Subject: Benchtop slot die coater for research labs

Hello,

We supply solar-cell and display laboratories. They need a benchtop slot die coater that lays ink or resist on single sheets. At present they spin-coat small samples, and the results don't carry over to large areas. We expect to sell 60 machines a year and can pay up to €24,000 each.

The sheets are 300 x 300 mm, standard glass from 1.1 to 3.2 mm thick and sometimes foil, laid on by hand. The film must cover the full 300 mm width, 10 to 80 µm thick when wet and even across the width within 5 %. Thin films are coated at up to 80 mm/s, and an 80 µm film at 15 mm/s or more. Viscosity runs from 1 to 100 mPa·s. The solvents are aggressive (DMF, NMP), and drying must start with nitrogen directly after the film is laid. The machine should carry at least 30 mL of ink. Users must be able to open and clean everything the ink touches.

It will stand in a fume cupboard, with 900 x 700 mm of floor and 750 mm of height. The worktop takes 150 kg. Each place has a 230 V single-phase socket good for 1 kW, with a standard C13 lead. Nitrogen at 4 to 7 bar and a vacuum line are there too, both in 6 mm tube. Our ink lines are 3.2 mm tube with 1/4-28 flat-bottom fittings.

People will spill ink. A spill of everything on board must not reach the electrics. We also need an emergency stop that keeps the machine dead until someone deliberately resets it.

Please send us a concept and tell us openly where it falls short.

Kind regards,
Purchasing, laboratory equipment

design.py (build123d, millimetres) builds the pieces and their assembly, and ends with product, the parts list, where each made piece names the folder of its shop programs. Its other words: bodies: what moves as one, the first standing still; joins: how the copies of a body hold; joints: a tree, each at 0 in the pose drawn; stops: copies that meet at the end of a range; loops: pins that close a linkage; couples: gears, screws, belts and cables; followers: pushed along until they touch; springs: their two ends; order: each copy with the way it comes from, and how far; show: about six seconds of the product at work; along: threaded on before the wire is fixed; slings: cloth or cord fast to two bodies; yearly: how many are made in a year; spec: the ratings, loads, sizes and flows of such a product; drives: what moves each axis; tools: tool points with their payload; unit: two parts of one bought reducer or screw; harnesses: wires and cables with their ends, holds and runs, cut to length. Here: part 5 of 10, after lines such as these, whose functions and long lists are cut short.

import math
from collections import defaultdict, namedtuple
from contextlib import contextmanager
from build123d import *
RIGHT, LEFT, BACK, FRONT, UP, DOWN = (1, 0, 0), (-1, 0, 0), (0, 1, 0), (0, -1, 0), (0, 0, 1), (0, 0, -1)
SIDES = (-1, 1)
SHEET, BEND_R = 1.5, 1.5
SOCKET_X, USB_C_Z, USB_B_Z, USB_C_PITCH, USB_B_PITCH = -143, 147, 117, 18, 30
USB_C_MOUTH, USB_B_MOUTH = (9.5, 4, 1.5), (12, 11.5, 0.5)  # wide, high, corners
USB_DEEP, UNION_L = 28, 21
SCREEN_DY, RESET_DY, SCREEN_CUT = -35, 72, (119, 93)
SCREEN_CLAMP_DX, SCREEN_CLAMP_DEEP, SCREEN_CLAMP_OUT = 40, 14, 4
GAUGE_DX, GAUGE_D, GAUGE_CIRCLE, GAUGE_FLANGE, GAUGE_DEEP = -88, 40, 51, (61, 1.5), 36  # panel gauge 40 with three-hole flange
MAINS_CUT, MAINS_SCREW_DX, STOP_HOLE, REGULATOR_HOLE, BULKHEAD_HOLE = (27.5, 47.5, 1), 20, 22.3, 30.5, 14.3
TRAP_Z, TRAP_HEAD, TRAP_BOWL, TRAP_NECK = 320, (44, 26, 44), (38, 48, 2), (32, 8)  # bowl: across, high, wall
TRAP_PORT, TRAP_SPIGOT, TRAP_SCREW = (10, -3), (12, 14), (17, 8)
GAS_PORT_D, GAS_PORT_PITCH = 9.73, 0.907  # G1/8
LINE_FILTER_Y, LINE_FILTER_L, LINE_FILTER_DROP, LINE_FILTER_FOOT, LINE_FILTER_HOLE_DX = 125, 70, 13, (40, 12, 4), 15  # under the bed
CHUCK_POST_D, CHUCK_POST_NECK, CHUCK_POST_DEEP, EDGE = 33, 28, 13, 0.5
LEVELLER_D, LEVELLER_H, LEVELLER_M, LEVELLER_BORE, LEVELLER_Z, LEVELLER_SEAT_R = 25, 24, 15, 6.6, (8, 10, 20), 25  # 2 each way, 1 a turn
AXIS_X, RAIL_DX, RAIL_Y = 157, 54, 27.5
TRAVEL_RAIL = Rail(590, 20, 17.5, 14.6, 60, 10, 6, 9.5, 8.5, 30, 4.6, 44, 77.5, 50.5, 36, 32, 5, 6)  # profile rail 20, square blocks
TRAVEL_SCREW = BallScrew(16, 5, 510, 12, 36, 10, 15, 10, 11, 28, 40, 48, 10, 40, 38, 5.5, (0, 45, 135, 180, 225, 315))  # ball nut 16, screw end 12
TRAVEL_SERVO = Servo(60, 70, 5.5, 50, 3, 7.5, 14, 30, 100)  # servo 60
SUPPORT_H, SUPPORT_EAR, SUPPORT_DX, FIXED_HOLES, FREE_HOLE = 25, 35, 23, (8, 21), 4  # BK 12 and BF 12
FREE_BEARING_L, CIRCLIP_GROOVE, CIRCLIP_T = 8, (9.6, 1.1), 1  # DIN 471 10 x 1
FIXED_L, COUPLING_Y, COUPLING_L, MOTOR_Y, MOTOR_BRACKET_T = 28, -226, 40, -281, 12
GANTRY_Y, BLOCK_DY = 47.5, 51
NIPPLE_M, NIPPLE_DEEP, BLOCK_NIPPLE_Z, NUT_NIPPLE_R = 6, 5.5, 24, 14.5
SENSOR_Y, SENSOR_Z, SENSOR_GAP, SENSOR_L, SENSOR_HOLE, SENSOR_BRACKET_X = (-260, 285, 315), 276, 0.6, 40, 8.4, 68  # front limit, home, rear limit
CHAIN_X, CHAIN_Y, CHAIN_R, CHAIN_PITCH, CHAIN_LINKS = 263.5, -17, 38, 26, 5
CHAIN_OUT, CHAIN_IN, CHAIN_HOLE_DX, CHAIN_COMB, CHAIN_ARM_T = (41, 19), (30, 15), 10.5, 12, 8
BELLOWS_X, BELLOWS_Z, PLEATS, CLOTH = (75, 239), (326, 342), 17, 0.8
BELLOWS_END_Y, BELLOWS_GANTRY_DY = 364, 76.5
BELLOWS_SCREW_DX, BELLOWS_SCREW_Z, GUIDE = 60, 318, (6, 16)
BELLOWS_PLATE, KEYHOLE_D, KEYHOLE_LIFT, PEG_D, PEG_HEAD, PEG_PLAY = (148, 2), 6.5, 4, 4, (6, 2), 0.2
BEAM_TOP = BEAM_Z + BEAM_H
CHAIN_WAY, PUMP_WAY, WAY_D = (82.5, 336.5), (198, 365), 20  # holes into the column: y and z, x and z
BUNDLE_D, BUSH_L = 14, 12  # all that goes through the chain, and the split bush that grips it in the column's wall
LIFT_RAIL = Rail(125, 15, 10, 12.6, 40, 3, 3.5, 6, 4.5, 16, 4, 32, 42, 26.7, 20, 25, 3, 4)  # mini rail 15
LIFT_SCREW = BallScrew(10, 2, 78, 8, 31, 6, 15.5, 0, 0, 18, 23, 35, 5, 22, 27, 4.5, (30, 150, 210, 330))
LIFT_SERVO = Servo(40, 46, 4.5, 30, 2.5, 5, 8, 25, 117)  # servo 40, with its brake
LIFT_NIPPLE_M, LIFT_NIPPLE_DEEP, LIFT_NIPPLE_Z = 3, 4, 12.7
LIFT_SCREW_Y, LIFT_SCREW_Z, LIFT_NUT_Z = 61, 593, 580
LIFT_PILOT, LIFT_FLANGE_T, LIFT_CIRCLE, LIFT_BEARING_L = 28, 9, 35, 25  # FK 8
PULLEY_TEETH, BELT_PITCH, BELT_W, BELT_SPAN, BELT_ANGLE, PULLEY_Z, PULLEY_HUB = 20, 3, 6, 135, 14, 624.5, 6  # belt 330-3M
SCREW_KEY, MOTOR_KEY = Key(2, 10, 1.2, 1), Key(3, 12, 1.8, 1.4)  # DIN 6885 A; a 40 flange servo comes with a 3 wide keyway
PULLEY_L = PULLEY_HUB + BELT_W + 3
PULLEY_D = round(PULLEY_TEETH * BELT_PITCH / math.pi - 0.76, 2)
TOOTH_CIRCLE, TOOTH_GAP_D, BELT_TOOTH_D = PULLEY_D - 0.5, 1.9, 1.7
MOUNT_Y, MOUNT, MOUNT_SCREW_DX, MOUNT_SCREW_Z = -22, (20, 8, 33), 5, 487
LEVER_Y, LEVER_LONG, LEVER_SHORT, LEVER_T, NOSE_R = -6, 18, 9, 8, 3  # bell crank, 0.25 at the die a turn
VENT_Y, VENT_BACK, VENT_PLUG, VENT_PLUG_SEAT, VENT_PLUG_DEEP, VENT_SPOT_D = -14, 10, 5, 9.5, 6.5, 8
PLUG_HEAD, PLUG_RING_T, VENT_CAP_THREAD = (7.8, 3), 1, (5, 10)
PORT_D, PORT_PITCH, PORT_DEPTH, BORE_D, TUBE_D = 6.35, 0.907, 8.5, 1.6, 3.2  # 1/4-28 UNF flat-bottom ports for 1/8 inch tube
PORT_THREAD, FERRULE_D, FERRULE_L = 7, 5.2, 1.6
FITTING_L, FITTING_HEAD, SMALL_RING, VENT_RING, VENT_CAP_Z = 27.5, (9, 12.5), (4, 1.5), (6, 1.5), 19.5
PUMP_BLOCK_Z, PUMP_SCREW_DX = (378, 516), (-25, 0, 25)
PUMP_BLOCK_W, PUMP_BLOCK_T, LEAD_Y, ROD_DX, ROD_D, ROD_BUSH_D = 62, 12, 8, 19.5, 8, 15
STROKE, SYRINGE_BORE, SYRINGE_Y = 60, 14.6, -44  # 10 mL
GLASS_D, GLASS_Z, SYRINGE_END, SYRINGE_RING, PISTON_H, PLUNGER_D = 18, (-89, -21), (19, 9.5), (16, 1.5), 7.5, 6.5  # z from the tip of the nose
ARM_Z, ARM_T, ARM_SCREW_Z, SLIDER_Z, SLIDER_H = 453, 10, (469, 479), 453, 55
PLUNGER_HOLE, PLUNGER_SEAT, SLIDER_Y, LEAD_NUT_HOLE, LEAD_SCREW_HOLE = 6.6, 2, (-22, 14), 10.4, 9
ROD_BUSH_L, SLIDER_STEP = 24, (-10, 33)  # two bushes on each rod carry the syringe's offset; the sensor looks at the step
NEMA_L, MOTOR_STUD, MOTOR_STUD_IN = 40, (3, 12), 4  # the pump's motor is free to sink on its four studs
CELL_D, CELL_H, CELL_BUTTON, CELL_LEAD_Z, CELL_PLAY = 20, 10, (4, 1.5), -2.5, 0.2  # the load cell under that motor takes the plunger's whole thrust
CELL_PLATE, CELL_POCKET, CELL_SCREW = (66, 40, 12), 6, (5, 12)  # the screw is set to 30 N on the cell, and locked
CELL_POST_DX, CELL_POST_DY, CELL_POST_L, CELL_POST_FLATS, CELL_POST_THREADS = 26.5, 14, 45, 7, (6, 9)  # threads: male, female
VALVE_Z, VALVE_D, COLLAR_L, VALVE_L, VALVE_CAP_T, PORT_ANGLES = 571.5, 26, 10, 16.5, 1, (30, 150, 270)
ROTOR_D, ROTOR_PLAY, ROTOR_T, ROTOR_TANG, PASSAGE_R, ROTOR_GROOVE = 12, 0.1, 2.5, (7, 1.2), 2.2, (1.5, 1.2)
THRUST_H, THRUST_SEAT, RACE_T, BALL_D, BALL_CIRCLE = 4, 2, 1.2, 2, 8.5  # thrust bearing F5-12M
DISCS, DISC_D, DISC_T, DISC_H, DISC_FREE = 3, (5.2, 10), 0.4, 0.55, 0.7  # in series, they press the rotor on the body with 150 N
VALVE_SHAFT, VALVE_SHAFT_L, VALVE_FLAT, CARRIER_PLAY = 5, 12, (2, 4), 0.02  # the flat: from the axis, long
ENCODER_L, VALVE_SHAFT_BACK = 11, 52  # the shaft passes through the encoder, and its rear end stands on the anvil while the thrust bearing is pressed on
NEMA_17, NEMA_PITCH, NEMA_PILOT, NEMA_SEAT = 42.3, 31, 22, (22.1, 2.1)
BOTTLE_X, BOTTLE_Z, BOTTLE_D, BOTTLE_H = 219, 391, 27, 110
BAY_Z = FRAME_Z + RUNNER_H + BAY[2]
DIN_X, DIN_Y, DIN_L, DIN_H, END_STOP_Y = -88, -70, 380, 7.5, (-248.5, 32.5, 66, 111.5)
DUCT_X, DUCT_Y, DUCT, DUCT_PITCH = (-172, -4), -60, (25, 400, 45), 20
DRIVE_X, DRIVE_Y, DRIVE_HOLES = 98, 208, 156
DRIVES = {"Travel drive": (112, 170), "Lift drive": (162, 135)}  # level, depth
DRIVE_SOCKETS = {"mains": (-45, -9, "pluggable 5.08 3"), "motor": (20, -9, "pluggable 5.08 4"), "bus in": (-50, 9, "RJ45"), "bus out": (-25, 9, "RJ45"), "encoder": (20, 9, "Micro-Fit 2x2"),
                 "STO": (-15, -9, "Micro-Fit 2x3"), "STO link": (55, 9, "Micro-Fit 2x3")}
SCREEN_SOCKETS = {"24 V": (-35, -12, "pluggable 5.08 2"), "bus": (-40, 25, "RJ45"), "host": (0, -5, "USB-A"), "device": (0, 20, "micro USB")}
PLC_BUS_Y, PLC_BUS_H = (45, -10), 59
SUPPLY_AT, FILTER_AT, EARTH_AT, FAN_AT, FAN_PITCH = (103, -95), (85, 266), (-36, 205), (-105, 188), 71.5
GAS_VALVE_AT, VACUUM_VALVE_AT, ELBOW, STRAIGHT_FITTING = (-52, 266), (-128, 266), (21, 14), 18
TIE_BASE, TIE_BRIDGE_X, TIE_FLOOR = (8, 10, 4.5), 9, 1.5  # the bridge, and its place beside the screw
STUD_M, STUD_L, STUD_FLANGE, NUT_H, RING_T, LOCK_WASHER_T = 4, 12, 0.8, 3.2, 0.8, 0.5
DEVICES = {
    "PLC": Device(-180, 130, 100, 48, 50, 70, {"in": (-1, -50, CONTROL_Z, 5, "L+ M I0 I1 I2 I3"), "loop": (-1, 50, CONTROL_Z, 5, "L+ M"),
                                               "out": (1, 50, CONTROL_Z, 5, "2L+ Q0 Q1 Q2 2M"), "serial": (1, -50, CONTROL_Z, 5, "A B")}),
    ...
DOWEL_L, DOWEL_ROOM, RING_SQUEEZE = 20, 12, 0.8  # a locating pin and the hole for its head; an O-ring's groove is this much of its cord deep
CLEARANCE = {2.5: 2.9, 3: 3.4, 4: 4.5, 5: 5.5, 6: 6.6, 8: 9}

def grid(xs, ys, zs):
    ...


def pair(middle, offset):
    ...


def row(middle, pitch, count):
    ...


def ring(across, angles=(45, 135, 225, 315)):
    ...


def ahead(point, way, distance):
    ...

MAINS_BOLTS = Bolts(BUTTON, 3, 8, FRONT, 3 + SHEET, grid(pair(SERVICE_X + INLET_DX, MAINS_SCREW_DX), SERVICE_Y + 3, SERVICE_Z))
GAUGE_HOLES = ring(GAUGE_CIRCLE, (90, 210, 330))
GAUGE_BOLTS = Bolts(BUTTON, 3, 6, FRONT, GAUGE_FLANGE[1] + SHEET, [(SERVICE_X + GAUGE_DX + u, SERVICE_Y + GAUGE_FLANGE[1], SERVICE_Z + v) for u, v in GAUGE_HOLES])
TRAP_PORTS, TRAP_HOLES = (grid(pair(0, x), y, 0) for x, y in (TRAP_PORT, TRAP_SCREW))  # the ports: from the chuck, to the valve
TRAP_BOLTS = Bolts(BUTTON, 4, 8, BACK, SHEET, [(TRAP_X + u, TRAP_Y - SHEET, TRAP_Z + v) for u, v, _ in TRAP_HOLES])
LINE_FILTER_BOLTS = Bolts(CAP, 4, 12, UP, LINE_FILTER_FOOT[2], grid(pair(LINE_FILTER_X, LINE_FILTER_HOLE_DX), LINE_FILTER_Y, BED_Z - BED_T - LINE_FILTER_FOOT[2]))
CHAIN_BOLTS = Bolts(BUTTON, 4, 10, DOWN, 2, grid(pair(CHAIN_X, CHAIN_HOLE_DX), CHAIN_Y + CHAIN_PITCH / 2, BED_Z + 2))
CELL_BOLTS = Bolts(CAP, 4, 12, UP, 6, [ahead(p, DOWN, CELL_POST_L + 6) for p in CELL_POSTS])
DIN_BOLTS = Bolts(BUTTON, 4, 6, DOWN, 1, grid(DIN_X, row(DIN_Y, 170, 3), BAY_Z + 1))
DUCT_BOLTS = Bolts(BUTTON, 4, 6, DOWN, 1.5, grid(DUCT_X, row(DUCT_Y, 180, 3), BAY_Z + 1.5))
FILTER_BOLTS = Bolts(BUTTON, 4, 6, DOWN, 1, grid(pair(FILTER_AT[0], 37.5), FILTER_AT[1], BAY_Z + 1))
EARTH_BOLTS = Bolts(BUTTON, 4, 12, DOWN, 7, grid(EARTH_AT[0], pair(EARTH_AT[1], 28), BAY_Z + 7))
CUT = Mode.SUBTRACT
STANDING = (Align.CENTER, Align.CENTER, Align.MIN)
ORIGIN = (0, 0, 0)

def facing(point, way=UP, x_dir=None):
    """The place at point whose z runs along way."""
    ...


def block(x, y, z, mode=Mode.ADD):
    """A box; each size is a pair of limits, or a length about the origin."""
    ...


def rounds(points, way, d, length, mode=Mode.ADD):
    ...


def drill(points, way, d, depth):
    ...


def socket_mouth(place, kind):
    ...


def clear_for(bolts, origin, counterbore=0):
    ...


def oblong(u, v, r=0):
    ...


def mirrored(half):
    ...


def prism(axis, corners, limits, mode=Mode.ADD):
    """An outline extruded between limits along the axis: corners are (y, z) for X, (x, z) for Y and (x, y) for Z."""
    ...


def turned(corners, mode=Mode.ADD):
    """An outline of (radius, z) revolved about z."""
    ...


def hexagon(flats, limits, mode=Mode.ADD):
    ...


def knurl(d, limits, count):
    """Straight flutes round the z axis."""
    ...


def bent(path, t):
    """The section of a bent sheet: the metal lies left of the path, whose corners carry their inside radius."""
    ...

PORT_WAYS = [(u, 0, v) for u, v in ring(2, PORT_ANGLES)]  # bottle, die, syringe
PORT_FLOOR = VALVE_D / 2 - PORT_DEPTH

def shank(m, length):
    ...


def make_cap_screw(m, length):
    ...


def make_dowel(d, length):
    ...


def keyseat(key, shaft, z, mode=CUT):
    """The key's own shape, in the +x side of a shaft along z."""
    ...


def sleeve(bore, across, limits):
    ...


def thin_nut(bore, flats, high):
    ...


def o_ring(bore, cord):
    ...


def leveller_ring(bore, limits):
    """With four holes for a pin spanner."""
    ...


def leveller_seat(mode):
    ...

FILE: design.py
def make_leveller_screw():
    with BuildPart() as screw:
        leveller_ring(LEVELLER_BORE, LEVELLER_Z[1:])
        turned(oblong((LEVELLER_BORE / 2, LEVELLER_M / 2), (LEVELLER_Z[1] - LEVELLER_Z[0], LEVELLER_Z[1])))
        leveller_seat(CUT)
    return screw.part


def make_leveller_washer():
    with BuildPart() as washer:
        turned(oblong((LEVELLER_BORE / 2 + 1, LEVELLER_D / 2), (0, LEVELLER_H)))
        leveller_seat(Mode.INTERSECT)
    return washer.part


# ================================================================ bought: guides, screws and motors
def rail_section(rail, play=0):
    w, n, h = rail.width / 2 + play, rail.waist / 2 + play, rail.height
    half = [(w, -play), (w, 0.45 * h), (n, 0.58 * h), (n, 0.68 * h), (w, 0.8 * h), (w, 0.95 * h + play), (w - 0.05 * h, h + play)]
    return mirrored(half)


def profile_rail(rail):
    with BuildPart() as bar:
        prism("X", rail_section(rail), rail.length)
        with Locations(*grid(row(0, rail.pitch, rail.count), 0, rail.height)):
            CounterBoreHole(rail.hole / 2, rail.head / 2, rail.sink)
    return bar.part


def block_holes(rail):
    return grid(pair(0, rail.along / 2), pair(0, rail.across / 2), rail.top)


def rail_block(rail):
    with BuildPart() as carriage:
        block(rail.steel_l, rail.block_w, (rail.gap, rail.top))
        block(rail.block_l, rail.block_w - 1, (rail.gap, rail.top - 1))  # end caps and wipers
        prism("X", rail_section(rail, 0.05), rail.block_l, CUT)
        drill(block_holes(rail), DOWN, rail.thread, rail.deep)
    return carriage.part


def ball_screw(s):
    with BuildPart() as screw:
        rounds([ORIGIN], UP, s.d, s.thread)
        rounds([ORIGIN], DOWN, s.journal, s.journal_l)
        rounds([(0, 0, -s.journal_l)], DOWN, s.end, s.end_l)
        if s.tail:
            rounds([(0, 0, s.thread)], UP, s.tail, s.tail_l)
            groove = s.thread + FREE_BEARING_L
            turned(oblong((CIRCLIP_GROOVE[0] / 2, s.tail), (groove, groove + CIRCLIP_GROOVE[1])), CUT)
    return screw.part


def ball_nut(s):
    with BuildPart() as nut:
        rounds([ORIGIN], DOWN, s.flange, s.flange_t)
        block(s.flange, s.flats, (-s.flange_t, 0), Mode.INTERSECT)
        rounds([ORIGIN], UP, s.nut_d - 0.03, s.nut_l)
        drill([(u, v, 0) for u, v in ring(s.circle, s.angles)], DOWN, s.hole, s.flange_t)
        drill([(0, 0, -s.flange_t)], UP, s.d + 0.2, s.flange_t + s.nut_l)
    return nut.part


# Power and encoder: the travel motor's plugs go in from the side of the case, the lift motor's along it.
TRAVEL_SOCKETS = [(facing((0, 40, -55), BACK), "Mini-Fit 2x2"), (facing((0, 40, -75), BACK), "Micro-Fit 2x2")]
LIFT_SOCKETS = [(facing((-6, 25, -65), LEFT, UP), "Micro-Fit 2x3"), (facing((-6, 25, -87), LEFT, UP), "Micro-Fit 2x2")]


def servo_case(s, sockets):
    holes = [(u, v, -s.flange_t) for u, v in ring(s.circle)]
    with BuildPart() as case:
        block(s.square, s.square, (-0.83 * s.body, 0))
        chamfer(case.edges().filter_by(Axis.Z), 0.05 * s.square)
        block(s.square - 4, s.square - 4, (-s.body, -0.83 * s.body))  # encoder
        drill(holes, DOWN, 2 * s.hole, s.body)
        drill(holes, UP, s.hole, s.flange_t)
        rounds([ORIGIN], UP, s.spigot - 0.03, s.spigot_h)
        for place, kind in sockets:
            block(0.3 * s.square, (0, s.square / 2 + 10), pair(place.position.Z, 6.5))
            socket_mouth(place, kind)
        drill([(0, 0, s.spigot_h)], DOWN, s.shaft + 0.1, s.spigot_h + 0.75 * s.body + 0.05)
    return case.part


def servo_shaft(s):
    with BuildPart() as shaft:
        rounds([(0, 0, s.shaft_l)], DOWN, s.shaft, s.shaft_l + 0.75 * s.body)
        chamfer(shaft.edges().group_by(Axis.Z)[-1], 0.5)
    return shaft.part


def support_block(limits, holes, bore):
    with BuildPart() as housing:
        block(60, (-SUPPORT_H, SUPPORT_EAR - SUPPORT_H), limits)
        block(35, (-SUPPORT_H, 43 - SUPPORT_H), limits)
        drill(grid(pair(0, SUPPORT_DX), -SUPPORT_H, holes), BACK, 6.6, SUPPORT_EAR)
        drill([(0, 0, limits[0])], UP, bore, 40)
    return housing.part


def make_travel_rail():
    return profile_rail(TRAVEL_RAIL)


BLOCK_NIPPLE, NUT_NIPPLE = (TRAVEL_RAIL.block_l / 2, 0, BLOCK_NIPPLE_Z), (0, -NUT_NIPPLE_R, -TRAVEL_SCREW.flange_t)


def make_travel_block():
    with BuildPart() as carriage:
        add(rail_block(TRAVEL_RAIL))
        drill([BLOCK_NIPPLE], LEFT, NIPPLE_M, NIPPLE_DEEP + 2)
        drill([ahead(BLOCK_NIPPLE, LEFT, NIPPLE_DEEP + 1.5)], DOWN, 3, BLOCK_NIPPLE_Z)
    return carriage.part


def make_travel_screw():
    return ball_screw(TRAVEL_SCREW)


def make_travel_nut():
    with BuildPart() as nut:
        add(ball_nut(TRAVEL_SCREW))
        drill([NUT_NIPPLE], UP, NIPPLE_M, NIPPLE_DEEP + 2)
        drill([ahead(NUT_NIPPLE, UP, NIPPLE_DEEP + 1.5)], BACK, 3, NUT_NIPPLE_R)
    return nut.part


def make_fixed_support():
    return support_block((-27, -2), [-z for z in FIXED_HOLES], 19.9)


def make_fixed_bearing():
    return sleeve(TRAVEL_SCREW.journal, 19.8, (-FIXED_L, 0))


def make_free_support():
    return support_block(pair(FREE_HOLE, 10), FREE_HOLE, 26.1)


def make_free_bearing():
    return sleeve(TRAVEL_SCREW.tail, 26, (0, FREE_BEARING_L))


def make_travel_lock_nut():
    return thin_nut(TRAVEL_SCREW.journal, 19, 8)


def make_coupling():
    with BuildPart() as coupling:
        waves = [(r, 13 + 2 * k + z) for k in range(7) for r in [12 if k % 2 == 0 else 15.5] for z in (0, 2)]
        turned([(TRAVEL_SCREW.end / 2, 0), (16, 0), (16, 13), *waves, (16, 27), (16, COUPLING_L), (TRAVEL_SERVO.shaft / 2, COUPLING_L), (TRAVEL_SERVO.shaft / 2, 27), (11, 27), (11, 13), (TRAVEL_SCREW.end / 2, 13)])
        for z in (0, COUPLING_L - 11):
            block(1, (0, 16), (z, z + 11), CUT)  # slits of the clamp hubs
            seat = (4.5, 10.5, z + 5.5)  # clamp screws M4
            drill([seat], RIGHT, 7.5, 16)
            add(facing(seat, RIGHT) * make_cap_screw(4, 10))
    return coupling.part


def make_travel_motor():
    return servo_case(TRAVEL_SERVO, TRAVEL_SOCKETS)


def make_travel_motor_shaft():
    return servo_shaft(TRAVEL_SERVO)


def make_lift_rail():
    return profile_rail(LIFT_RAIL)


LIFT_NIPPLE = (LIFT_RAIL.block_l / 2, 0, LIFT_NIPPLE_Z)


def make_lift_block():
    with BuildPart() as carriage:
        add(rail_block(LIFT_RAIL))
        drill([LIFT_NIPPLE], LEFT, LIFT_NIPPLE_M, LIFT_NIPPLE_DEEP + 2)
        drill([ahead(LIFT_NIPPLE, LEFT, LIFT_NIPPLE_DEEP + 1)], DOWN, 1.5, LIFT_NIPPLE_Z)
    return carriage.part


def make_lift_screw():
    with BuildPart() as screw:
        add(ball_screw(LIFT_SCREW))
        keyseat(SCREW_KEY, LIFT_SCREW.end, LIFT_SCREW_Z - PULLEY_Z - PULLEY_L / 2)
    return screw.part


def make_lift_nut():
    return ball_nut(LIFT_SCREW)


def make_lift_support():
    with BuildPart() as housing:
        rounds([ORIGIN], UP, 43, LIFT_FLANGE_T)
        block(35, 35, (0, LIFT_FLANGE_T), Mode.INTERSECT)
        rounds([ORIGIN], DOWN, LIFT_PILOT - 0.03, 14)
        drill([(u, v, 0) for u, v in ring(LIFT_CIRCLE)], UP, 3.4, LIFT_FLANGE_T)
        drill([(0, 0, -14)], UP, 16.1, 14 + LIFT_FLANGE_T)
    return housing.part


def make_lift_bearing():
    return sleeve(LIFT_SCREW.journal, 16, (0, LIFT_BEARING_L))


def make_lift_lock_nut():
    return thin_nut(LIFT_SCREW.journal, 13, 5.5)


def make_lift_motor():
    return servo_case(LIFT_SERVO, LIFT_SOCKETS)


def make_lift_motor_shaft():
    with BuildPart() as shaft:
        add(servo_shaft(LIFT_SERVO))
        keyseat(MOTOR_KEY, LIFT_SERVO.shaft, PULLEY_Z - PULLEY_HUB + PULLEY_L / 2 - BEAM_TOP)
    return shaft.part


def pulley(bore, key):
    r, low, high = PULLEY_D / 2, PULLEY_HUB + 1, PULLEY_HUB + BELT_W + 2
    with BuildPart() as wheel:
        turned([(bore / 2, 0), (8, 0), (8, PULLEY_HUB), (11.5, PULLEY_HUB), (11.5, low), (r, low), (r, high), (11.5, high), (11.5, high + 1), (bore / 2, high + 1)])
        drill([(u, v, low) for u, v in ring(TOOTH_CIRCLE, range(0, 360, 360 // PULLEY_TEETH))], UP, TOOTH_GAP_D, high - low)
        drill([(0, 0, PULLEY_HUB / 2)], FRONT, 3, 8)
        block((0, bore / 2 + key.in_hub), key.side, (0, PULLEY_L), CUT)
    return wheel.part


def make_screw_pulley():
    return pulley(LIFT_SCREW.end, SCREW_KEY)


def make_motor_pulley():
    return pulley(LIFT_SERVO.shaft, MOTOR_KEY)


def make_lift_belt():
    with BuildPart() as belt:
        with BuildSketch():
            SlotCenterToCenter(BELT_SPAN, PULLEY_D + 2.6)
            SlotCenterToCenter(BELT_SPAN, PULLEY_D + 0.04, mode=CUT)
            with GridLocations(BELT_PITCH, TOOTH_CIRCLE, BELT_SPAN // BELT_PITCH - 1, 2):
                Circle(BELT_TOOTH_D / 2)
            for side in SIDES:
                with Locations((side * BELT_SPAN / 2, 0)):
                    with PolarLocations(TOOTH_CIRCLE / 2, PULLEY_TEETH // 2 + 1, -90 * side, 180, endpoint=True):
                        Circle(BELT_TOOTH_D / 2)
        extrude(amount=BELT_W)
    return belt.part


NEMA_HOLES = grid(pair(0, NEMA_PITCH / 2), pair(0, NEMA_PITCH / 2), 0)
STEPPER_SOCKET, ENCODER_SOCKET = (facing((NEMA_17 / 2 + 6, 0, -35), RIGHT), "JST PH 6"), (facing((15, 0, -46), RIGHT), "JST PH 5")


def stepper_case(shaft):
    with BuildPart() as case:
        block(NEMA_17, NEMA_17, (-NEMA_L, 0))
        chamfer(case.edges().filter_by(Axis.Z), 4.5)
        rounds([ORIGIN], UP, NEMA_PILOT, 2)
        block((0, NEMA_17 / 2 + 6), 16, (-39, -31))
        socket_mouth(*STEPPER_SOCKET)
        drill(NEMA_HOLES, DOWN, 3, 4.5)
        drill([(0, 0, 2)], DOWN, shaft + 0.1, 30.05)
    return case.part


def make_pump_motor():
    return stepper_case(8)


def make_pump_lead_screw():
    with BuildPart() as screw:
        rounds([(0, 0, -28)], UP, 8, 178)
    return screw.part


def make_pump_nut():
    with BuildPart() as nut:
        turned([(4, -3.5), (11, -3.5), (11, 0), (5.1, 0), (5.1, 11.5), (4, 11.5)])
        drill([(u, v, 0) for u, v in ring(16)], DOWN, 3.5, 3.5)
    return nut.part


def make_pump_rod():
    return make_dowel(ROD_D, PUMP_BLOCK_Z[1] - PUMP_BLOCK_Z[0])


def make_load_cell():
    """Its flat base is uppermost, at z = 0."""
    button, proud = CELL_BUTTON
    with BuildPart() as cell:
        rounds([ORIGIN], DOWN, CELL_D, CELL_H - proud)
        rounds([ORIGIN], DOWN, button, CELL_H)
    return cell.part


def make_cell_post():
    m, (male, female) = CELL_BOLTS.m, CELL_POST_THREADS
    with BuildPart() as post:
        hexagon(CELL_POST_FLATS, (0, CELL_POST_L))
        turned([(0, 0), *shank(m, male)])
        drill([(0, 0, CELL_POST_L)], DOWN, m, female)
    return post.part


def make_cell_nut():
    return thin_nut(CELL_SCREW[0], 8, 2.7)


def make_pump_bush():
    return sleeve(ROD_D + 0.05, ROD_BUSH_D, ROD_BUSH_L)


def make_valve_motor():
    with BuildPart() as case:
        add(stepper_case(VALVE_SHAFT))
        prism("Z", oblong(30, 30, 5), (-NEMA_L - ENCODER_L, -NEMA_L))  # encoder
        drill([ORIGIN], DOWN, VALVE_SHAFT + 0.1, NEMA_L + ENCODER_L)
        socket_mouth(*ENCODER_SOCKET)
    return case.part


def make_valve_motor_shaft():
    flat, long = VALVE_FLAT
    with BuildPart() as shaft:
        rounds([(0, 0, -VALVE_SHAFT_BACK)], UP, VALVE_SHAFT, VALVE_SHAFT_BACK + VALVE_SHAFT_L)
        block(VALVE_SHAFT, (flat, VALVE_SHAFT), (VALVE_SHAFT_L - long, VALVE_SHAFT_L), CUT)
    return shaft.part


def make_thrust_race():
    with BuildPart() as race:
        turned(oblong((VALVE_SHAFT / 2 + 0.1, ROTOR_D / 2), (0, RACE_T)))
        with Locations((0, 0, THRUST_H / 2)):
            Torus(BALL_CIRCLE / 2, BALL_D / 2 + 0.01, mode=CUT)
    return race.part


def make_thrust_bearing():
    """The race that is tight on the shaft, with the balls in their cage."""
    inner, outer = VALVE_SHAFT / 2 - 0.002, ROTOR_D / 2 - 0.1
    with BuildPart() as bearing:
        turned(oblong((inner, outer), (THRUST_H - RACE_T, THRUST_H)))
        turned(oblong((inner + 0.1, outer - 0.1), pair(THRUST_H / 2, BALL_D / 4)))
        with Locations((0, 0, THRUST_H / 2)):
            with PolarLocations(BALL_CIRCLE / 2, 8):
                Sphere(BALL_D / 2)
    return bearing.part


def make_disc_spring():
    inner, outer = (d / 2 for d in DISC_D)
    with BuildPart() as spring:
        turned([(inner, DISC_H - DISC_T), (outer, 0), (outer, DISC_T), (inner, DISC_H)])
    return spring.part


def make_micrometer():
    with BuildPart() as body:
        turned([(2.5, -MOUNT[1]), (4, -MOUNT[1]), (4, 0), (5, 0), (5, 34), (2.5, 34)])
        for z in row(20, 1, 9):
            block((-2, 0), (4.5, 5), pair(z, 0.1), CUT)  # millimetre ticks
    return body.part


def make_micrometer_thimble():
    tip = MOUNT_Y - LEVER_Y + NOSE_R
    with BuildPart() as thimble:
        turned([(0, tip), (2.5, tip), (2.5, 38), (5.05, 38), (5.05, 24), (5.5, 24), (6.3, 28), (6.3, 45), (5, 46.5), (0, 46.5)])
        knurl(12.6, (35, 46.5), 28)
        with Locations((0, 0, 25)):
            with PolarLocations(5.9, 25):
                Box(1, 0.2, 2, mode=CUT)  # ticks
    return thimble.part


def make_sensor():
    with BuildPart() as sensor:
        turned([(0, 0), (4, 0), (4, SENSOR_L), (2.5, SENSOR_L), (2.5, SENSOR_L + 4), (0, SENSOR_L + 4)])
    return sensor.part


def make_sensor_nut():
    return thin_nut(8, 13, 4)


def pleated_cover(length, outer):
    """Pleats of coated cloth along y about the origin, with a flap at the outer end and a plate at the gantry's."""
    (low, high), (wide, thick) = (z - BELLOWS_SCREW_Z for z in BELLOWS_Z), BELLOWS_PLATE
    half = length / 2 - thick
    crest = [(y, high if k % 2 == 0 else low + 2 * CLOTH) for k, y in enumerate(row(0, half / PLEATS, 2 * PLEATS + 1))]
    with BuildPart() as cover:
        prism("X", crest + [(y, z - 2 * CLOTH) for y, z in crest[::-1]], [x - AXIS_X for x in BELLOWS_X])
        block(wide, (outer * (half - CLOTH), outer * half), (low, high))
        block(wide, (-outer * half, -outer * length / 2), (-5, high))
        drill(grid(pair(0, BELLOWS_SCREW_DX), -length / 2, 0), BACK, CLEARANCE[3], length)
    return cover.part


FRONT_LANE, REAR_LANE = (-BELLOWS_END_Y, GANTRY_Y - BELLOWS_GANTRY_DY), (GANTRY_Y + BELLOWS_GANTRY_DY, BELLOWS_END_Y)


def make_front_bellows():
    return pleated_cover(FRONT_LANE[1] - FRONT_LANE[0], -1)


def make_rear_bellows():
    return pleated_cover(REAR_LANE[1] - REAR_LANE[0], 1)


def chain_bracket():
    drill(grid(pair(0, CHAIN_HOLE_DX), -CHAIN_PITCH / 2, 0), UP, CLEARANCE[CHAIN_BOLTS.m], CHAIN_BOLTS.grip)
    for x in row(0, 10, 3):  # comb for the cable ties
        block(pair(x, 2), (-CHAIN_PITCH - CHAIN_COMB, -CHAIN_PITCH), (0, CHAIN_BOLTS.grip))
        block(pair(x, 3.5), pair(1 - CHAIN_PITCH - CHAIN_COMB, 1), (0, CHAIN_BOLTS.grip))


def make_drag_chain():
    run, middle = CHAIN_LINKS * CHAIN_PITCH, CHAIN_R + CHAIN_OUT[1] / 2
    with BuildPart() as chain:
        for (wide, high), mode in ((CHAIN_OUT, Mode.ADD), (CHAIN_IN, CUT)):
            r = CHAIN_R + high / 2
            prism("X", bent([(-CHAIN_PITCH, middle - r), (run + r, middle - r, r - high), (run + r, middle + r, r - high), (0.2, middle + r)], high), wide, mode)
        pins = [Pos(p) for p in grid(0, row(run / 2, CHAIN_PITCH, CHAIN_LINKS), pair(middle, CHAIN_R))]
        pins += [Location((0, run, middle), (angle, 0, 0)) * Pos(0, 0, -CHAIN_R) for angle in row(90, 180 / CHAIN_LINKS, CHAIN_LINKS)]
        with Locations(*pins):
            Box(CHAIN_IN[0], 14, CHAIN_OUT[1] + 4, mode=CUT)  # between the cross bars
            with Locations(*[facing((side * CHAIN_OUT[0] / 2, 0, 0), RIGHT) for side in SIDES]):
                Cylinder(3, 2, mode=CUT)  # the pins of the links, and the seams round their eyes
                add(sleeve(CHAIN_OUT[1] - 3, CHAIN_OUT[1] - 2, (-1, 1)), mode=CUT)
        block(CHAIN_IN[0], (-CHAIN_PITCH, -4), (2, middle), CUT)
        chain_bracket()
    return chain.part


def make_chain_end():
    with BuildPart() as bracket:
        block(CHAIN_OUT[0], (-CHAIN_PITCH, 0), (0, CHAIN_OUT[1]))
        block(CHAIN_IN[0], (-CHAIN_PITCH, 0), (2, CHAIN_OUT[1]), CUT)
        chain_bracket()
    return bracket.part


# ================================================================ bought: liquid, gas and vacuum
def port_nose(way=1):
    """The plain end of a 1/4-28 fitting, which seals on the port's floor."""
    return [(BORE_D / 2, 0), (FERRULE_D / 2, 0), (FERRULE_D / 2, way * FERRULE_L), (PORT_D / 2, way * FERRULE_L)]


def make_syringe_barrel():
    """The syringe's origin is the tip of its 1/4-28 nose."""
    with BuildPart() as barrel:
        turned(oblong((SYRINGE_BORE / 2, GLASS_D / 2), GLASS_Z))
        for z in row(GLASS_Z[1] - 0.5 - STROKE / 2, STROKE / 10, 11):
            block(GLASS_D, (-GLASS_D, 0.3 - GLASS_D / 2), pair(z, 0.15), CUT)  # millilitre ticks
    return barrel.part


def make_syringe_cap():
    (d, high), foot = SYRINGE_END, GLASS_Z[1]
    with BuildPart() as cap:
        turned([*port_nose(-1), (PORT_D / 2, foot + high), (d / 2, foot + high, 0.5), (d / 2, foot), (BORE_D / 2, foot)])
        knurl(d, (foot + 0.6 * high, foot + high), 36)
    return cap.part


SYRINGE_RING_Z = GLASS_Z[0] - 2.5


def make_syringe_collar():
    (d, high), (bore, cord), top, r = SYRINGE_END, SYRINGE_RING, GLASS_Z[0], PLUNGER_D / 2 + 0.05
    with BuildPart() as collar:
        turned([(r, top), (d / 2, top), (d / 2, top - high, 1), (r, top - high)])
        turned(oblong((bore / 2, d), pair(SYRINGE_RING_Z, cord / 2)), CUT)
    return collar.part


def make_syringe_ring():
    return Pos(0, 0, SYRINGE_RING_Z) * o_ring(*SYRINGE_RING)


def make_syringe_piston():
    with BuildPart() as piston:
        rounds([(0, 0, GLASS_Z[0] + STROKE)], UP, SYRINGE_BORE - 0.04, PISTON_H)
        drill([(0, 0, GLASS_Z[0] + STROKE)], UP, PLUNGER_D, PISTON_H / 2)
    return piston.part


def make_syringe_plunger():
    foot = ARM_Z + PLUNGER_SEAT - VALVE_Z + PORT_FLOOR
    with BuildPart() as plunger:
        rounds([(0, 0, foot)], UP, PLUNGER_D, GLASS_Z[0] + STROKE + PISTON_H / 2 - foot)
    return plunger.part


def make_tube_fitting():
    (d, high), r = FITTING_HEAD, TUBE_D / 2
    neck = FITTING_L - high
    with BuildPart() as nut:
        turned([*port_nose(), (PORT_D / 2, neck - 2.5), (d / 2, neck), (d / 2, FITTING_L, 0.8), (r, FITTING_L), (r, FERRULE_L), (BORE_D / 2, FERRULE_L)])
        knurl(d, (neck - 1, FITTING_L), 20)
    return nut.part


def make_vent_nipple():
    flange, shoulder = PORT_DEPTH + RING_SQUEEZE * VENT_RING[1], PORT_DEPTH + 3
    r, tip = VENT_CAP_THREAD[0] / 2, VENT_CAP_Z + VENT_CAP_THREAD[1]
    with BuildPart() as nipple:
        turned([*port_nose(), (PORT_D / 2, flange), (4.2, flange), (4.2, shoulder), (3.3, shoulder), (r, VENT_CAP_Z - 1), (r, tip), (BORE_D / 2, tip)])
    return nipple.part


def make_vent_seal():
    return o_ring(*VENT_RING)

def make_vent_cap():
    """Screwed down, its floor shuts the nipple's end."""
    m, deep = VENT_CAP_THREAD
    with BuildPart() as cap:
        turned([(m / 2, 0), (4, 0), (4, 28, 1), (0, 28), (0, deep), (m / 2, deep)])
    return cap.part


def make_vent_plug():
    across, high = PLUG_HEAD
    with BuildPart() as plug:
        turned([(0, high), (across / 2, high, EDGE), (across / 2, 0), *shank(VENT_PLUG, VENT_PLUG + PLUG_RING_T)])
        hexagon(3, (high / 3, high), CUT)
    return plug.part


def make_plug_washer():
    return sleeve(VENT_PLUG + 0.1, PLUG_HEAD[0], (0, PLUG_RING_T))


def make_bottle():
    r, h = BOTTLE_D / 2, BOTTLE_H
    with BuildPart() as bottle:
        turned([(0, 0), (r, 0, 2.5), (r, h - 15, 3), (8.7, h - 11, 1), (8.7, h - 5), (10, h - 4.5), (10, h, 1), (7.3, h), (7.3, h - 12, 1), (r - 1.3, h - 16, 2), (r - 1.3, 2, 1.5), (0, 2)])
    return bottle.part


SUCTION_LINE = [(198, 595.5), (216, 603), (233, 602), (244, 578), (240, 545), (230, 522), (221, 500), (215, 450), (213, 396)]  # x and z


def make_suction_tube():
    start, mouth = (ahead(ORIGIN, PORT_WAYS[0], PORT_FLOOR + d) for d in (FERRULE_L, FITTING_L + 1))
    with BuildPart() as tube:
        with BuildLine() as path:
            Line(start, mouth)
            Spline(mouth, *[(x - AXIS_X, 0, z - VALVE_Z) for x, z in SUCTION_LINE], tangents=(PORT_WAYS[0], DOWN))
        with BuildSketch(Plane(origin=start, z_dir=PORT_WAYS[0])):
            Circle(TUBE_D / 2)
            Circle(BORE_D / 2, mode=CUT)
        sweep(path=path.line)
    return tube.part


def make_push_in_fitting():
    with BuildPart() as fitting:
        rounds([ORIGIN], DOWN, GAS_PORT_D, 6)  # G1/8 male
        hexagon(13, (0, 7))
        rounds([ORIGIN], UP, 11.5, STRAIGHT_FITTING)
        drill([(0, 0, STRAIGHT_FITTING)], DOWN, 6, 15)  # push-in 6
        drill([(0, 0, STRAIGHT_FITTING)], DOWN, 4, 24)
    return fitting.part


def make_push_in_elbow():
    reach, high = ELBOW
    with BuildPart() as elbow:
        turned([(0, -6), (GAS_PORT_D / 2, -6), (GAS_PORT_D / 2, 5), (6.4, 5), (6.4, high + 6.4, 3), (0, high + 6.4)])  # G1/8 male
        hexagon(13, (0, 5))
        rounds([(0, 0, high)], RIGHT, 12, reach)
        drill([(0, 0, -6)], UP, 4.2, high + 8.5)
        drill([(reach, 0, high)], LEFT, 6, 17)  # push-in 6
        drill([(reach, 0, high)], LEFT, 4, reach)
    return elbow.part


def make_bulkhead_union():
    with BuildPart() as union:
        hexagon(17, (0, 4))
        rounds([ORIGIN], UP, 12, 11)
        rounds([ORIGIN], DOWN, 14, UNION_L)
        drill([(0, 0, 11)], DOWN, 6, 15)  # push-in 6
        drill([(0, 0, -UNION_L)], UP, 6, 15)
        drill([(0, 0, 11)], DOWN, 4, 32)
    return union.part


def make_bulkhead_nut():
    return thin_nut(14, 17, 4)


REGULATOR_PORTS = [(ahead((0, 0, -26), way, -20), way) for way in (RIGHT, LEFT, BACK)]  # outlet, supply and gauge


def make_gas_regulator():
    with BuildPart() as regulator:
        block(40, 40, (-SHEET - 40, -SHEET))
        rounds([(0, 0, -SHEET)], UP, 30, 9)
        rounds([ORIGIN], UP, 26, 22)  # knob
        knurl(26, (10, 22), 36)
        for point, way in REGULATOR_PORTS:
            drill([point], way, GAS_PORT_D, 8.5)
            drill([point], way, 4, 20)
    return regulator.part


def make_pressure_gauge():
    (across, thick), r, dial = GAUGE_FLANGE, GAUGE_D / 2, 2
    with BuildPart() as gauge:
        turned([(0, dial), (r - 1, dial), (r - 1, 7), (r + 1.5, 7, 1), (r + 1.5, thick), (across / 2, thick), (across / 2, 0), (r, 0), (r, -21, 2), (0, -21)])
        block(12, 12, (-27, -21))
        rounds([ORIGIN], DOWN, GAS_PORT_D, GAUGE_DEEP)  # G1/8 male
        drill([(0, 0, -GAUGE_DEEP)], UP, 3, 12)
        drill([(u, v, 0) for u, v in GAUGE_HOLES], UP, CLEARANCE[GAUGE_BOLTS.m], thick)
        prism("Z", [(-11, -11), (4, 2), (2, 4)], (dial, dial + 1))  # pointer
        with Locations((0, 0, dial)):
            with PolarLocations(r - 3.5, 11, -45, 270, endpoint=True):
                Box(3, 0.4, 0.4, mode=CUT)  # a tick for each bar
    return gauge.part


def make_gauge_fitting():
    with BuildPart() as fitting:
        hexagon(14, (-7, 4))
        rounds([ORIGIN], UP, 11.5, STRAIGHT_FITTING)
        drill([ORIGIN], DOWN, GAS_PORT_D, 7)  # G1/8 female
        drill([(0, 0, STRAIGHT_FITTING)], DOWN, 6, 15)  # push-in 6
        drill([ORIGIN], UP, 4, STRAIGHT_FITTING)
    return fitting.part


FILTER_MOUTHS = [((0, side * LINE_FILTER_L / 2, -LINE_FILTER_DROP), (0, side, 0)) for side in SIDES]  # to the knife, to the valve


def make_gas_filter():
    (wide, deep, thick), d, long = LINE_FILTER_FOOT, 18, 48
    with BuildPart() as bowl:
        prism("Z", oblong(wide, deep, thick), (-thick, 0))
        block(deep, deep, (-LINE_FILTER_DROP, 0))
        rounds([(0, -long / 2, -LINE_FILTER_DROP)], BACK, d, long)
        rounds([FILTER_MOUTHS[0][0]], BACK, 13, LINE_FILTER_L)
        drill([FILTER_MOUTHS[0][0]], BACK, 4, LINE_FILTER_L)
        for point, out in FILTER_MOUTHS:
            drill([ahead(point, out, -15)], out, 6, 15)  # push-in 6
        drill(grid(pair(0, LINE_FILTER_HOLE_DX), 0, 0), DOWN, CLEARANCE[LINE_FILTER_BOLTS.m], thick)
    return bowl.part


TRAP_MOUTHS = [(ahead(p, DOWN, TRAP_SPIGOT[1]), DOWN) for p in TRAP_PORTS]
TRAP_SEAT = (0, -TRAP_HEAD[1] / 2, TRAP_HEAD[2] / 2)


def make_vacuum_filter():
    """The head of the trap; its back lies on the panel, at z = 0."""
    wide, high, deep = TRAP_HEAD
    with BuildPart() as head:
        prism("Y", oblong(wide, (0, deep), 2), high)
        rounds(TRAP_PORTS, DOWN, *TRAP_SPIGOT)
        drill([TRAP_SEAT], BACK, *TRAP_NECK)
        drill([p for p, _ in TRAP_MOUTHS], UP, 6, 15)  # push-in 6
        drill(TRAP_PORTS, UP, 4, deep / 2)
        drill([(x, y + 3, deep / 2) for x, y, _ in TRAP_PORTS], FRONT, 5, high)
        drill(TRAP_HOLES, UP, TRAP_BOLTS.m, TRAP_BOLTS.length)
    return head.part


def make_trap_bowl():
    (across, high, wall), (neck, deep) = TRAP_BOWL, TRAP_NECK
    r, n = across / 2, neck / 2
    with BuildPart() as bowl:
        turned([(0, -high), (r, -high, 3 * wall), (r, 0), (n, 0), (n, deep), (n - wall, deep), (n - wall, -wall), (r - wall, -wall), (r - wall, wall - high, 2 * wall), (0, wall - high)])
    return bowl.part


def make_regulator_nut():
    return thin_nut(30, 36, 6)


AIR_PORTS, COIL_LEAD = [((0, -13.5, 11), BACK), ((-8, 13.5, 11), FRONT)], (37, 0, 21.5)  # outlet and supply
EXHAUST, EXHAUST_M, EXHAUST_DEEP, SILENCER_THREAD = (8, 13.5, 11), 5, 8, 5


def air_valve():
    with BuildPart() as valve:
        block(44, 27, (0, 22))
        block((22, 52), 28, (0.5, 21.5))  # coil
        drill(grid(pair(0, 17.5), 9, 0), UP, 3.3, 22)
        for point, way in AIR_PORTS:
            drill([point], way, GAS_PORT_D, 8.5)
        drill([EXHAUST], FRONT, EXHAUST_M, EXHAUST_DEEP)
    return valve.part


def make_silencer():
    with BuildPart() as silencer:
        turned([(0, 14), (2.5, 14, 1), (3.5, 4), (3.5, 0), *shank(EXHAUST_M, SILENCER_THREAD)])
        hexagon(8, (0, 4))
        drill([(0, 0, -SILENCER_THREAD)], UP, 2.5, 17)
    return silencer.part


def make_gas_valve():
    return air_valve()


def make_vacuum_valve():
    return air_valve()


# ================================================================ bought: electrics
def usb_socket(pitch, mouth):
    """Its nose passes the cover, so that the plug seats fully."""
    wide, high, r = mouth
    with BuildPart() as socket:
        prism("Z", oblong(pitch + 8, high + 6, 3), (-7, 0))
        block(wide + 4, high + 5, (-USB_DEEP, -7))
        prism("Z", oblong(wide - 0.4, high - 0.4, r), (0, SHEET))
        prism("Z", oblong(wide - 1.1, high - 1.4, 1), (SHEET - 8, SHEET), CUT)
        block(wide - 3, 0.2 * high, (SHEET - 8, SHEET - 1))  # tongue
        drill(grid(pair(0, pitch / 2), 0, 0), DOWN, 3, 6)
    return socket.part


def make_usb_c_socket():
    return usb_socket(USB_C_PITCH, USB_C_MOUTH)


def make_usb_b_socket():
    return usb_socket(USB_B_PITCH, USB_B_MOUTH)


TAB_OUT, INLET_TABS = 8, {"L": (-7, -15, -22), "PE": (0, -11, -22), "N": (7, -15, -22)}


def make_mains_inlet():
    with BuildPart() as inlet:
        prism("Z", [(15.5, -26, 2), (26, 0, 6), (15.5, 26, 2), (-15.5, 26, 2), (-26, 0, 6), (-15.5, -26, 2)], (0, 3))
        prism("Z", oblong(27, 47, 2), (-22, 0))
        prism("Z", [(-12, -21), (12, -21), (12, -10), (7, -5), (-7, -5), (-12, -10)], (-14, 3), CUT)  # IEC C14
        for x, y, z in INLET_TABS.values():
            block(pair(x, 1), pair(y, 2), (-22, -1))
            block(pair(x, 0.4), pair(y, 2.4), (z - TAB_OUT, z))  # tabs 4.8
        block(19, (9, 22), (3, 7))  # rocker
        drill(grid(pair(0, MAINS_SCREW_DX), 0, 0), UP, CLEARANCE[MAINS_BOLTS.m], 3)
    return inlet.part


SCREEN_WALL, SCREEN_DEEP = SCREEN_CUT[1] / 2 - 0.2, 27


def screen_socket(name):
    x, y, kind = SCREEN_SOCKETS[name]
    return facing((x, y, -SCREEN_DEEP), DOWN), kind


def make_touch_screen():
    with BuildPart() as screen:
        prism("Z", oblong(128, 102, 4), (0, 5))
        block(95, 54, (4.5, 5), CUT)
        block(SCREEN_CUT[0] - 0.4, 2 * SCREEN_WALL, (-SCREEN_DEEP, 0))
        for x, y, z in grid(pair(0, SCREEN_CLAMP_DX), pair(0, SCREEN_WALL), -SCREEN_CLAMP_DEEP):
            block(pair(x, 4), pair(y, 3), pair(z, 2), CUT)  # slots for the clamps
        for name in SCREEN_SOCKETS:
            socket_mouth(*screen_socket(name))
    return screen.part


def make_screen_clamp():
    with BuildPart() as clamp:
        block(8, (-3, 0), 4)
        block(10, (0, 2 * SCREEN_CLAMP_OUT), 8)
        drill([(0, SCREEN_CLAMP_OUT, -4)], UP, 4, 8)
    return clamp.part


STOP_CLAMPS = dict(zip(("11", "12", "21", "22"), grid(pair(0, 4), pair(0, 4), -44)))
RESET_CLAMPS = dict(zip(("13", "14"), grid(pair(0, 4), 0, -44)))


def panel_switch(wire_holes):
    with BuildPart() as body:
        turned([(0, -44), (10, -44), (10, -13), (11, -13), (11, 0), (15, 0), (15, 8), (6.05, 8), (6.05, -8), (0, -8)])  # 22 device
        drill(wire_holes.values(), UP, 3, 6)
    return body.part


def make_stop_switch():
    return panel_switch(STOP_CLAMPS)


def make_reset_switch():
    return panel_switch(RESET_CLAMPS)


def make_reset_button():
    with BuildPart() as head:
        turned([(0, -4), (6, -4), (6, 12), (11, 12), (11, 16, 1.5), (0, 16)])
    return head.part


def make_stop_button():
    with BuildPart() as head:
        turned([(0, -4), (6, -4), (6, 12), (20, 14), (20, 26, 6), (0, 26)])
    return head.part


def make_stop_switch_nut():
    return sleeve(22, 29, (0, 6))


def make_din_rail():
    half = [(13.5, 0), (13.5, DIN_H - 1), (17.5, DIN_H - 1), (17.5, DIN_H), (12.5, DIN_H), (12.5, 1)]
    with BuildPart() as rail:
        prism("Y", mirrored(half), DIN_L)
        clear_for(DIN_BOLTS, (DIN_X, DIN_Y, BAY_Z))
    return rail.part


def pin_row(names, pitch, x, y, z):
    return dict(zip(names.split(), grid(x, row(y, pitch, len(names.split())), z)))


def clamp_row(device, name):
    side, y, level, pitch, names = device.clamps[name]
    return pin_row(names, pitch, side * device.across / 2, y, level - BAY_Z - DIN_H)


def rail_device(name, poles=1):
    """A unit on the 35 mm rail, which runs along y under z = 0."""
    device = DEVICES[name]
    with BuildPart() as case:
        block(device.across, device.wide, (-4, device.shoulder))
        block(device.nose, device.wide, (device.shoulder, device.deep))
        block(35.1, device.wide, (-1.05, 0), CUT)
        block(33.8, device.wide, (-4, 0), CUT)
        for y in row(0, device.wide / poles, poles - 1):
            block(device.nose, pair(y, 0.15), (device.deep - 1, device.deep), CUT)
        for clamps, (side, *_) in device.clamps.items():
            pins = clamp_row(device, clamps).values()
            drill(pins, (-side, 0, 0), 3, 6)
            drill([(x - 4 * side, y, device.shoulder) for x, y, _ in pins], DOWN, 3.5, 4)  # for the screwdriver
    return case.part


PLC_SOCKETS = [(facing((DEVICES["PLC"].nose / 2, y, PLC_BUS_H), RIGHT), "RJ45") for y in PLC_BUS_Y]


def make_plc():
    with BuildPart() as case:
        add(rail_device("PLC"))
        for socket in PLC_SOCKETS:
            socket_mouth(*socket)
    return case.part


def make_safety_relay():
    return rail_device("Safety relay")


def make_contactor():
    return rail_device("Contactor")


def make_breaker():
    with BuildPart() as case:
        add(rail_device("Breaker", 2))
        block((-2, 6), 30, pair(DEVICES["Breaker"].deep, 6))  # toggle
    return case.part


def make_drive_terminals():
    return rail_device("Drive terminals", 6)


def make_mains_terminals():
    return rail_device("Mains terminals", 4)


def make_end_stop():
    with BuildPart() as stop:
        prism("Y", mirrored([(17.55, 0), (17.55, -1.05), (16.9, -1.05), (16.9, -4), (22, -4), (22, 15), (12, 27)]), 6)
    return stop.part


def make_wire_duct():
    wide, long, high = DUCT
    with BuildPart() as duct:
        prism("Y", mirrored([(wide / 2, 0), (wide / 2, high - 3), (wide / 2 - 0.6, high - 3), (wide / 2 - 0.6, high - 2), (wide / 2, high - 2), (wide / 2, high), (wide / 2 - 1.5, high), (wide / 2 - 1.5, 1.5)]), long)
        with Locations((0, 0, 10)):
            with GridLocations(1, DUCT_PITCH, 1, long // DUCT_PITCH):
                Box(wide, 10, high, align=STANDING, mode=CUT)
        clear_for(DUCT_BOLTS, (DUCT_X[0], DUCT_Y, BAY_Z))
    return duct.part


def make_duct_lid():
    half = DUCT[0] / 2
    with BuildPart() as lid:
        prism("Y", mirrored([(half, 0), (half, -2), (half - 0.5, -2), (half, -3), (half + 1, -3), (half + 1, 1.2, 1)]), DUCT[1])
    return lid.part


def drive_socket(drive, name):
    x, y, kind = DRIVE_SOCKETS[name]
    return Pos(x, y, DRIVES[drive][1]), kind


def servo_drive(name):
    deep = DRIVES[name][1]
    with BuildPart() as drive:
        block(168, 40, (0, 3))
        block(143, 40, (0, deep))
        for y in row(0, 5, 7):
            block(143, pair(y, 1.4), (5, 0.28 * deep), CUT)  # heat sink
        for socket in DRIVE_SOCKETS:
            socket_mouth(*drive_socket(name, socket))
        drill(grid(pair(0, DRIVE_HOLES / 2), 0, 0), UP, 5, 3)
    return drive.part


def make_travel_drive():
    return servo_drive("Travel drive")


def make_lift_drive():
    return servo_drive("Lift drive")


SUPPLY_IN, SUPPLY_OUT = pin_row("-V PE N L", 9.5, -74, 20, 18), pin_row("+V -V", 9.5, -74, -15, 18)  # the second -V takes the bond to earth


def make_power_supply():
    with BuildPart() as supply:
        block(159, 97, (0, 30))
        prism("Y", [(-80, 10), (-74, 10), (-74, 24), (-64, 24), (-64, 30), (-80, 30)], 74, CUT)  # over the terminal strip
        drill([*SUPPLY_IN.values(), *SUPPLY_OUT.values()], RIGHT, 3.5, 7)
        drill(grid(pair(0, 39), 0, 0), UP, 3, 4)
    return supply.part


FILTER_L, FILTER_TAB_Z, BUSHING_H = 64, 18, 6
FILTER_TABS, FILTER_EARTH = pin_row("L N", 20, BUSHING_H, 0, 0), (BUSHING_H, -20, 0)


def make_mains_filter():
    with BuildPart() as case:
        block(85, 52, (0, 1))
        block(FILTER_L, 52, (0, 30))
        block((-FILTER_L / 2 - FILTER_EARTH[0] - TAB_OUT, 0), pair(-FILTER_EARTH[1], 0.4), pair(FILTER_TAB_Z, 3.15))  # earth tab
        clear_for(FILTER_BOLTS, (*FILTER_AT, BAY_Z))
    return case.part


def make_filter_terminals():
    with BuildPart() as bushing:
        for x, y, _ in FILTER_TABS.values():
            prism("X", oblong((-y, 1.6 * y), 12, 2), (0, x))
            block((x, x + TAB_OUT), pair(y, 0.4), 6.3)  # tabs 6.3
    return bushing.part


EARTH_WAYS = pin_row("1 2 3 4 5 6", 7, 4.5, 0, 4)


def make_earth_bar():
    with BuildPart() as bar:
        block(9, 66, (0, EARTH_BOLTS.grip))
        rounds([(0, y, EARTH_BOLTS.grip) for _, y, _ in EARTH_WAYS.values()], UP, 5, 3.5)  # clamp screws
        block(1, 43, pair(EARTH_BOLTS.grip + 3.5, 1), CUT)
        drill(EARTH_WAYS.values(), LEFT, 3.5, 9)
        clear_for(EARTH_BOLTS, (*EARTH_AT, BAY_Z))
    return bar.part


def make_weld_stud():
    with BuildPart() as stud:
        rounds([ORIGIN], UP, 5.5, STUD_FLANGE)
        rounds([ORIGIN], UP, STUD_M, STUD_L)
    return stud.part


def make_earth_nut():
    return thin_nut(STUD_M, 7, NUT_H)


def make_toothed_washer():
    with BuildPart() as washer:
        add(sleeve(4.3, 8, (0, LOCK_WASHER_T)))
        with PolarLocations(4, 11):
            Box(2, 0.5, LOCK_WASHER_T, align=STANDING, mode=CUT)
    return washer.part


def make_tie_base():
    long, wide, high = TIE_BASE
    with BuildPart() as base:
        prism("Z", oblong((-wide / 2, TIE_BRIDGE_X), wide, 2), (0, TIE_FLOOR))
        prism("Y", oblong(pair(TIE_BRIDGE_X, long / 2), (0, high), 0.5), wide)
        block(pair(TIE_BRIDGE_X, 2.5), wide, (TIE_FLOOR, high - 1.2), CUT)  # the tie's way
        drill([ORIGIN], UP, CLEARANCE[4], TIE_FLOOR)
    return base.part


def make_cable_bush():
    with BuildPart() as bush:
        turned([(BUNDLE_D / 2 - 0.3, 0), (WAY_D / 2 + 0.1, 0), (WAY_D / 2 + 0.1, 2 - BUSH_L), (WAY_D / 2 - 0.5, -BUSH_L), (BUNDLE_D / 2 - 0.3, -BUSH_L)])
        for z in row(1 - BUSH_L / 2, 3, 3):  # ribs
            turned([(WAY_D / 2, z - 1), (WAY_D / 2 + 0.5, z + 1), (WAY_D / 2, z + 1)])
        block((0, WAY_D), 0.3, (-BUSH_L, 0), CUT)
    return bush.part


def make_tie_mount():
    with BuildPart() as mount:
        block(8, (-4, 12), (0, 5))
        block(8, (4, 9), (1.5, 3.5), CUT)
        drill([ORIGIN], UP, 3, 5)
    return mount.part


def make_fan():
    with BuildPart() as fan:
        prism("Z", oblong(80, 80, 4), (0, 25))
        drill([ORIGIN], UP, 76.4, 25)
        rounds([(0, 0, 2)], UP, 35, 23)
        block(78, 4, (22, 25))
        block(4, 78, (22, 25))
        with PolarLocations(26, 7):
            with Locations(Location((0, 0, 11), (40, 0, 0))):
                Box(21, 18, 1.2)
        drill(grid(pair(0, FAN_PITCH / 2), pair(0, FAN_PITCH / 2), 0), UP, 4.3, 25)
    return fan.part
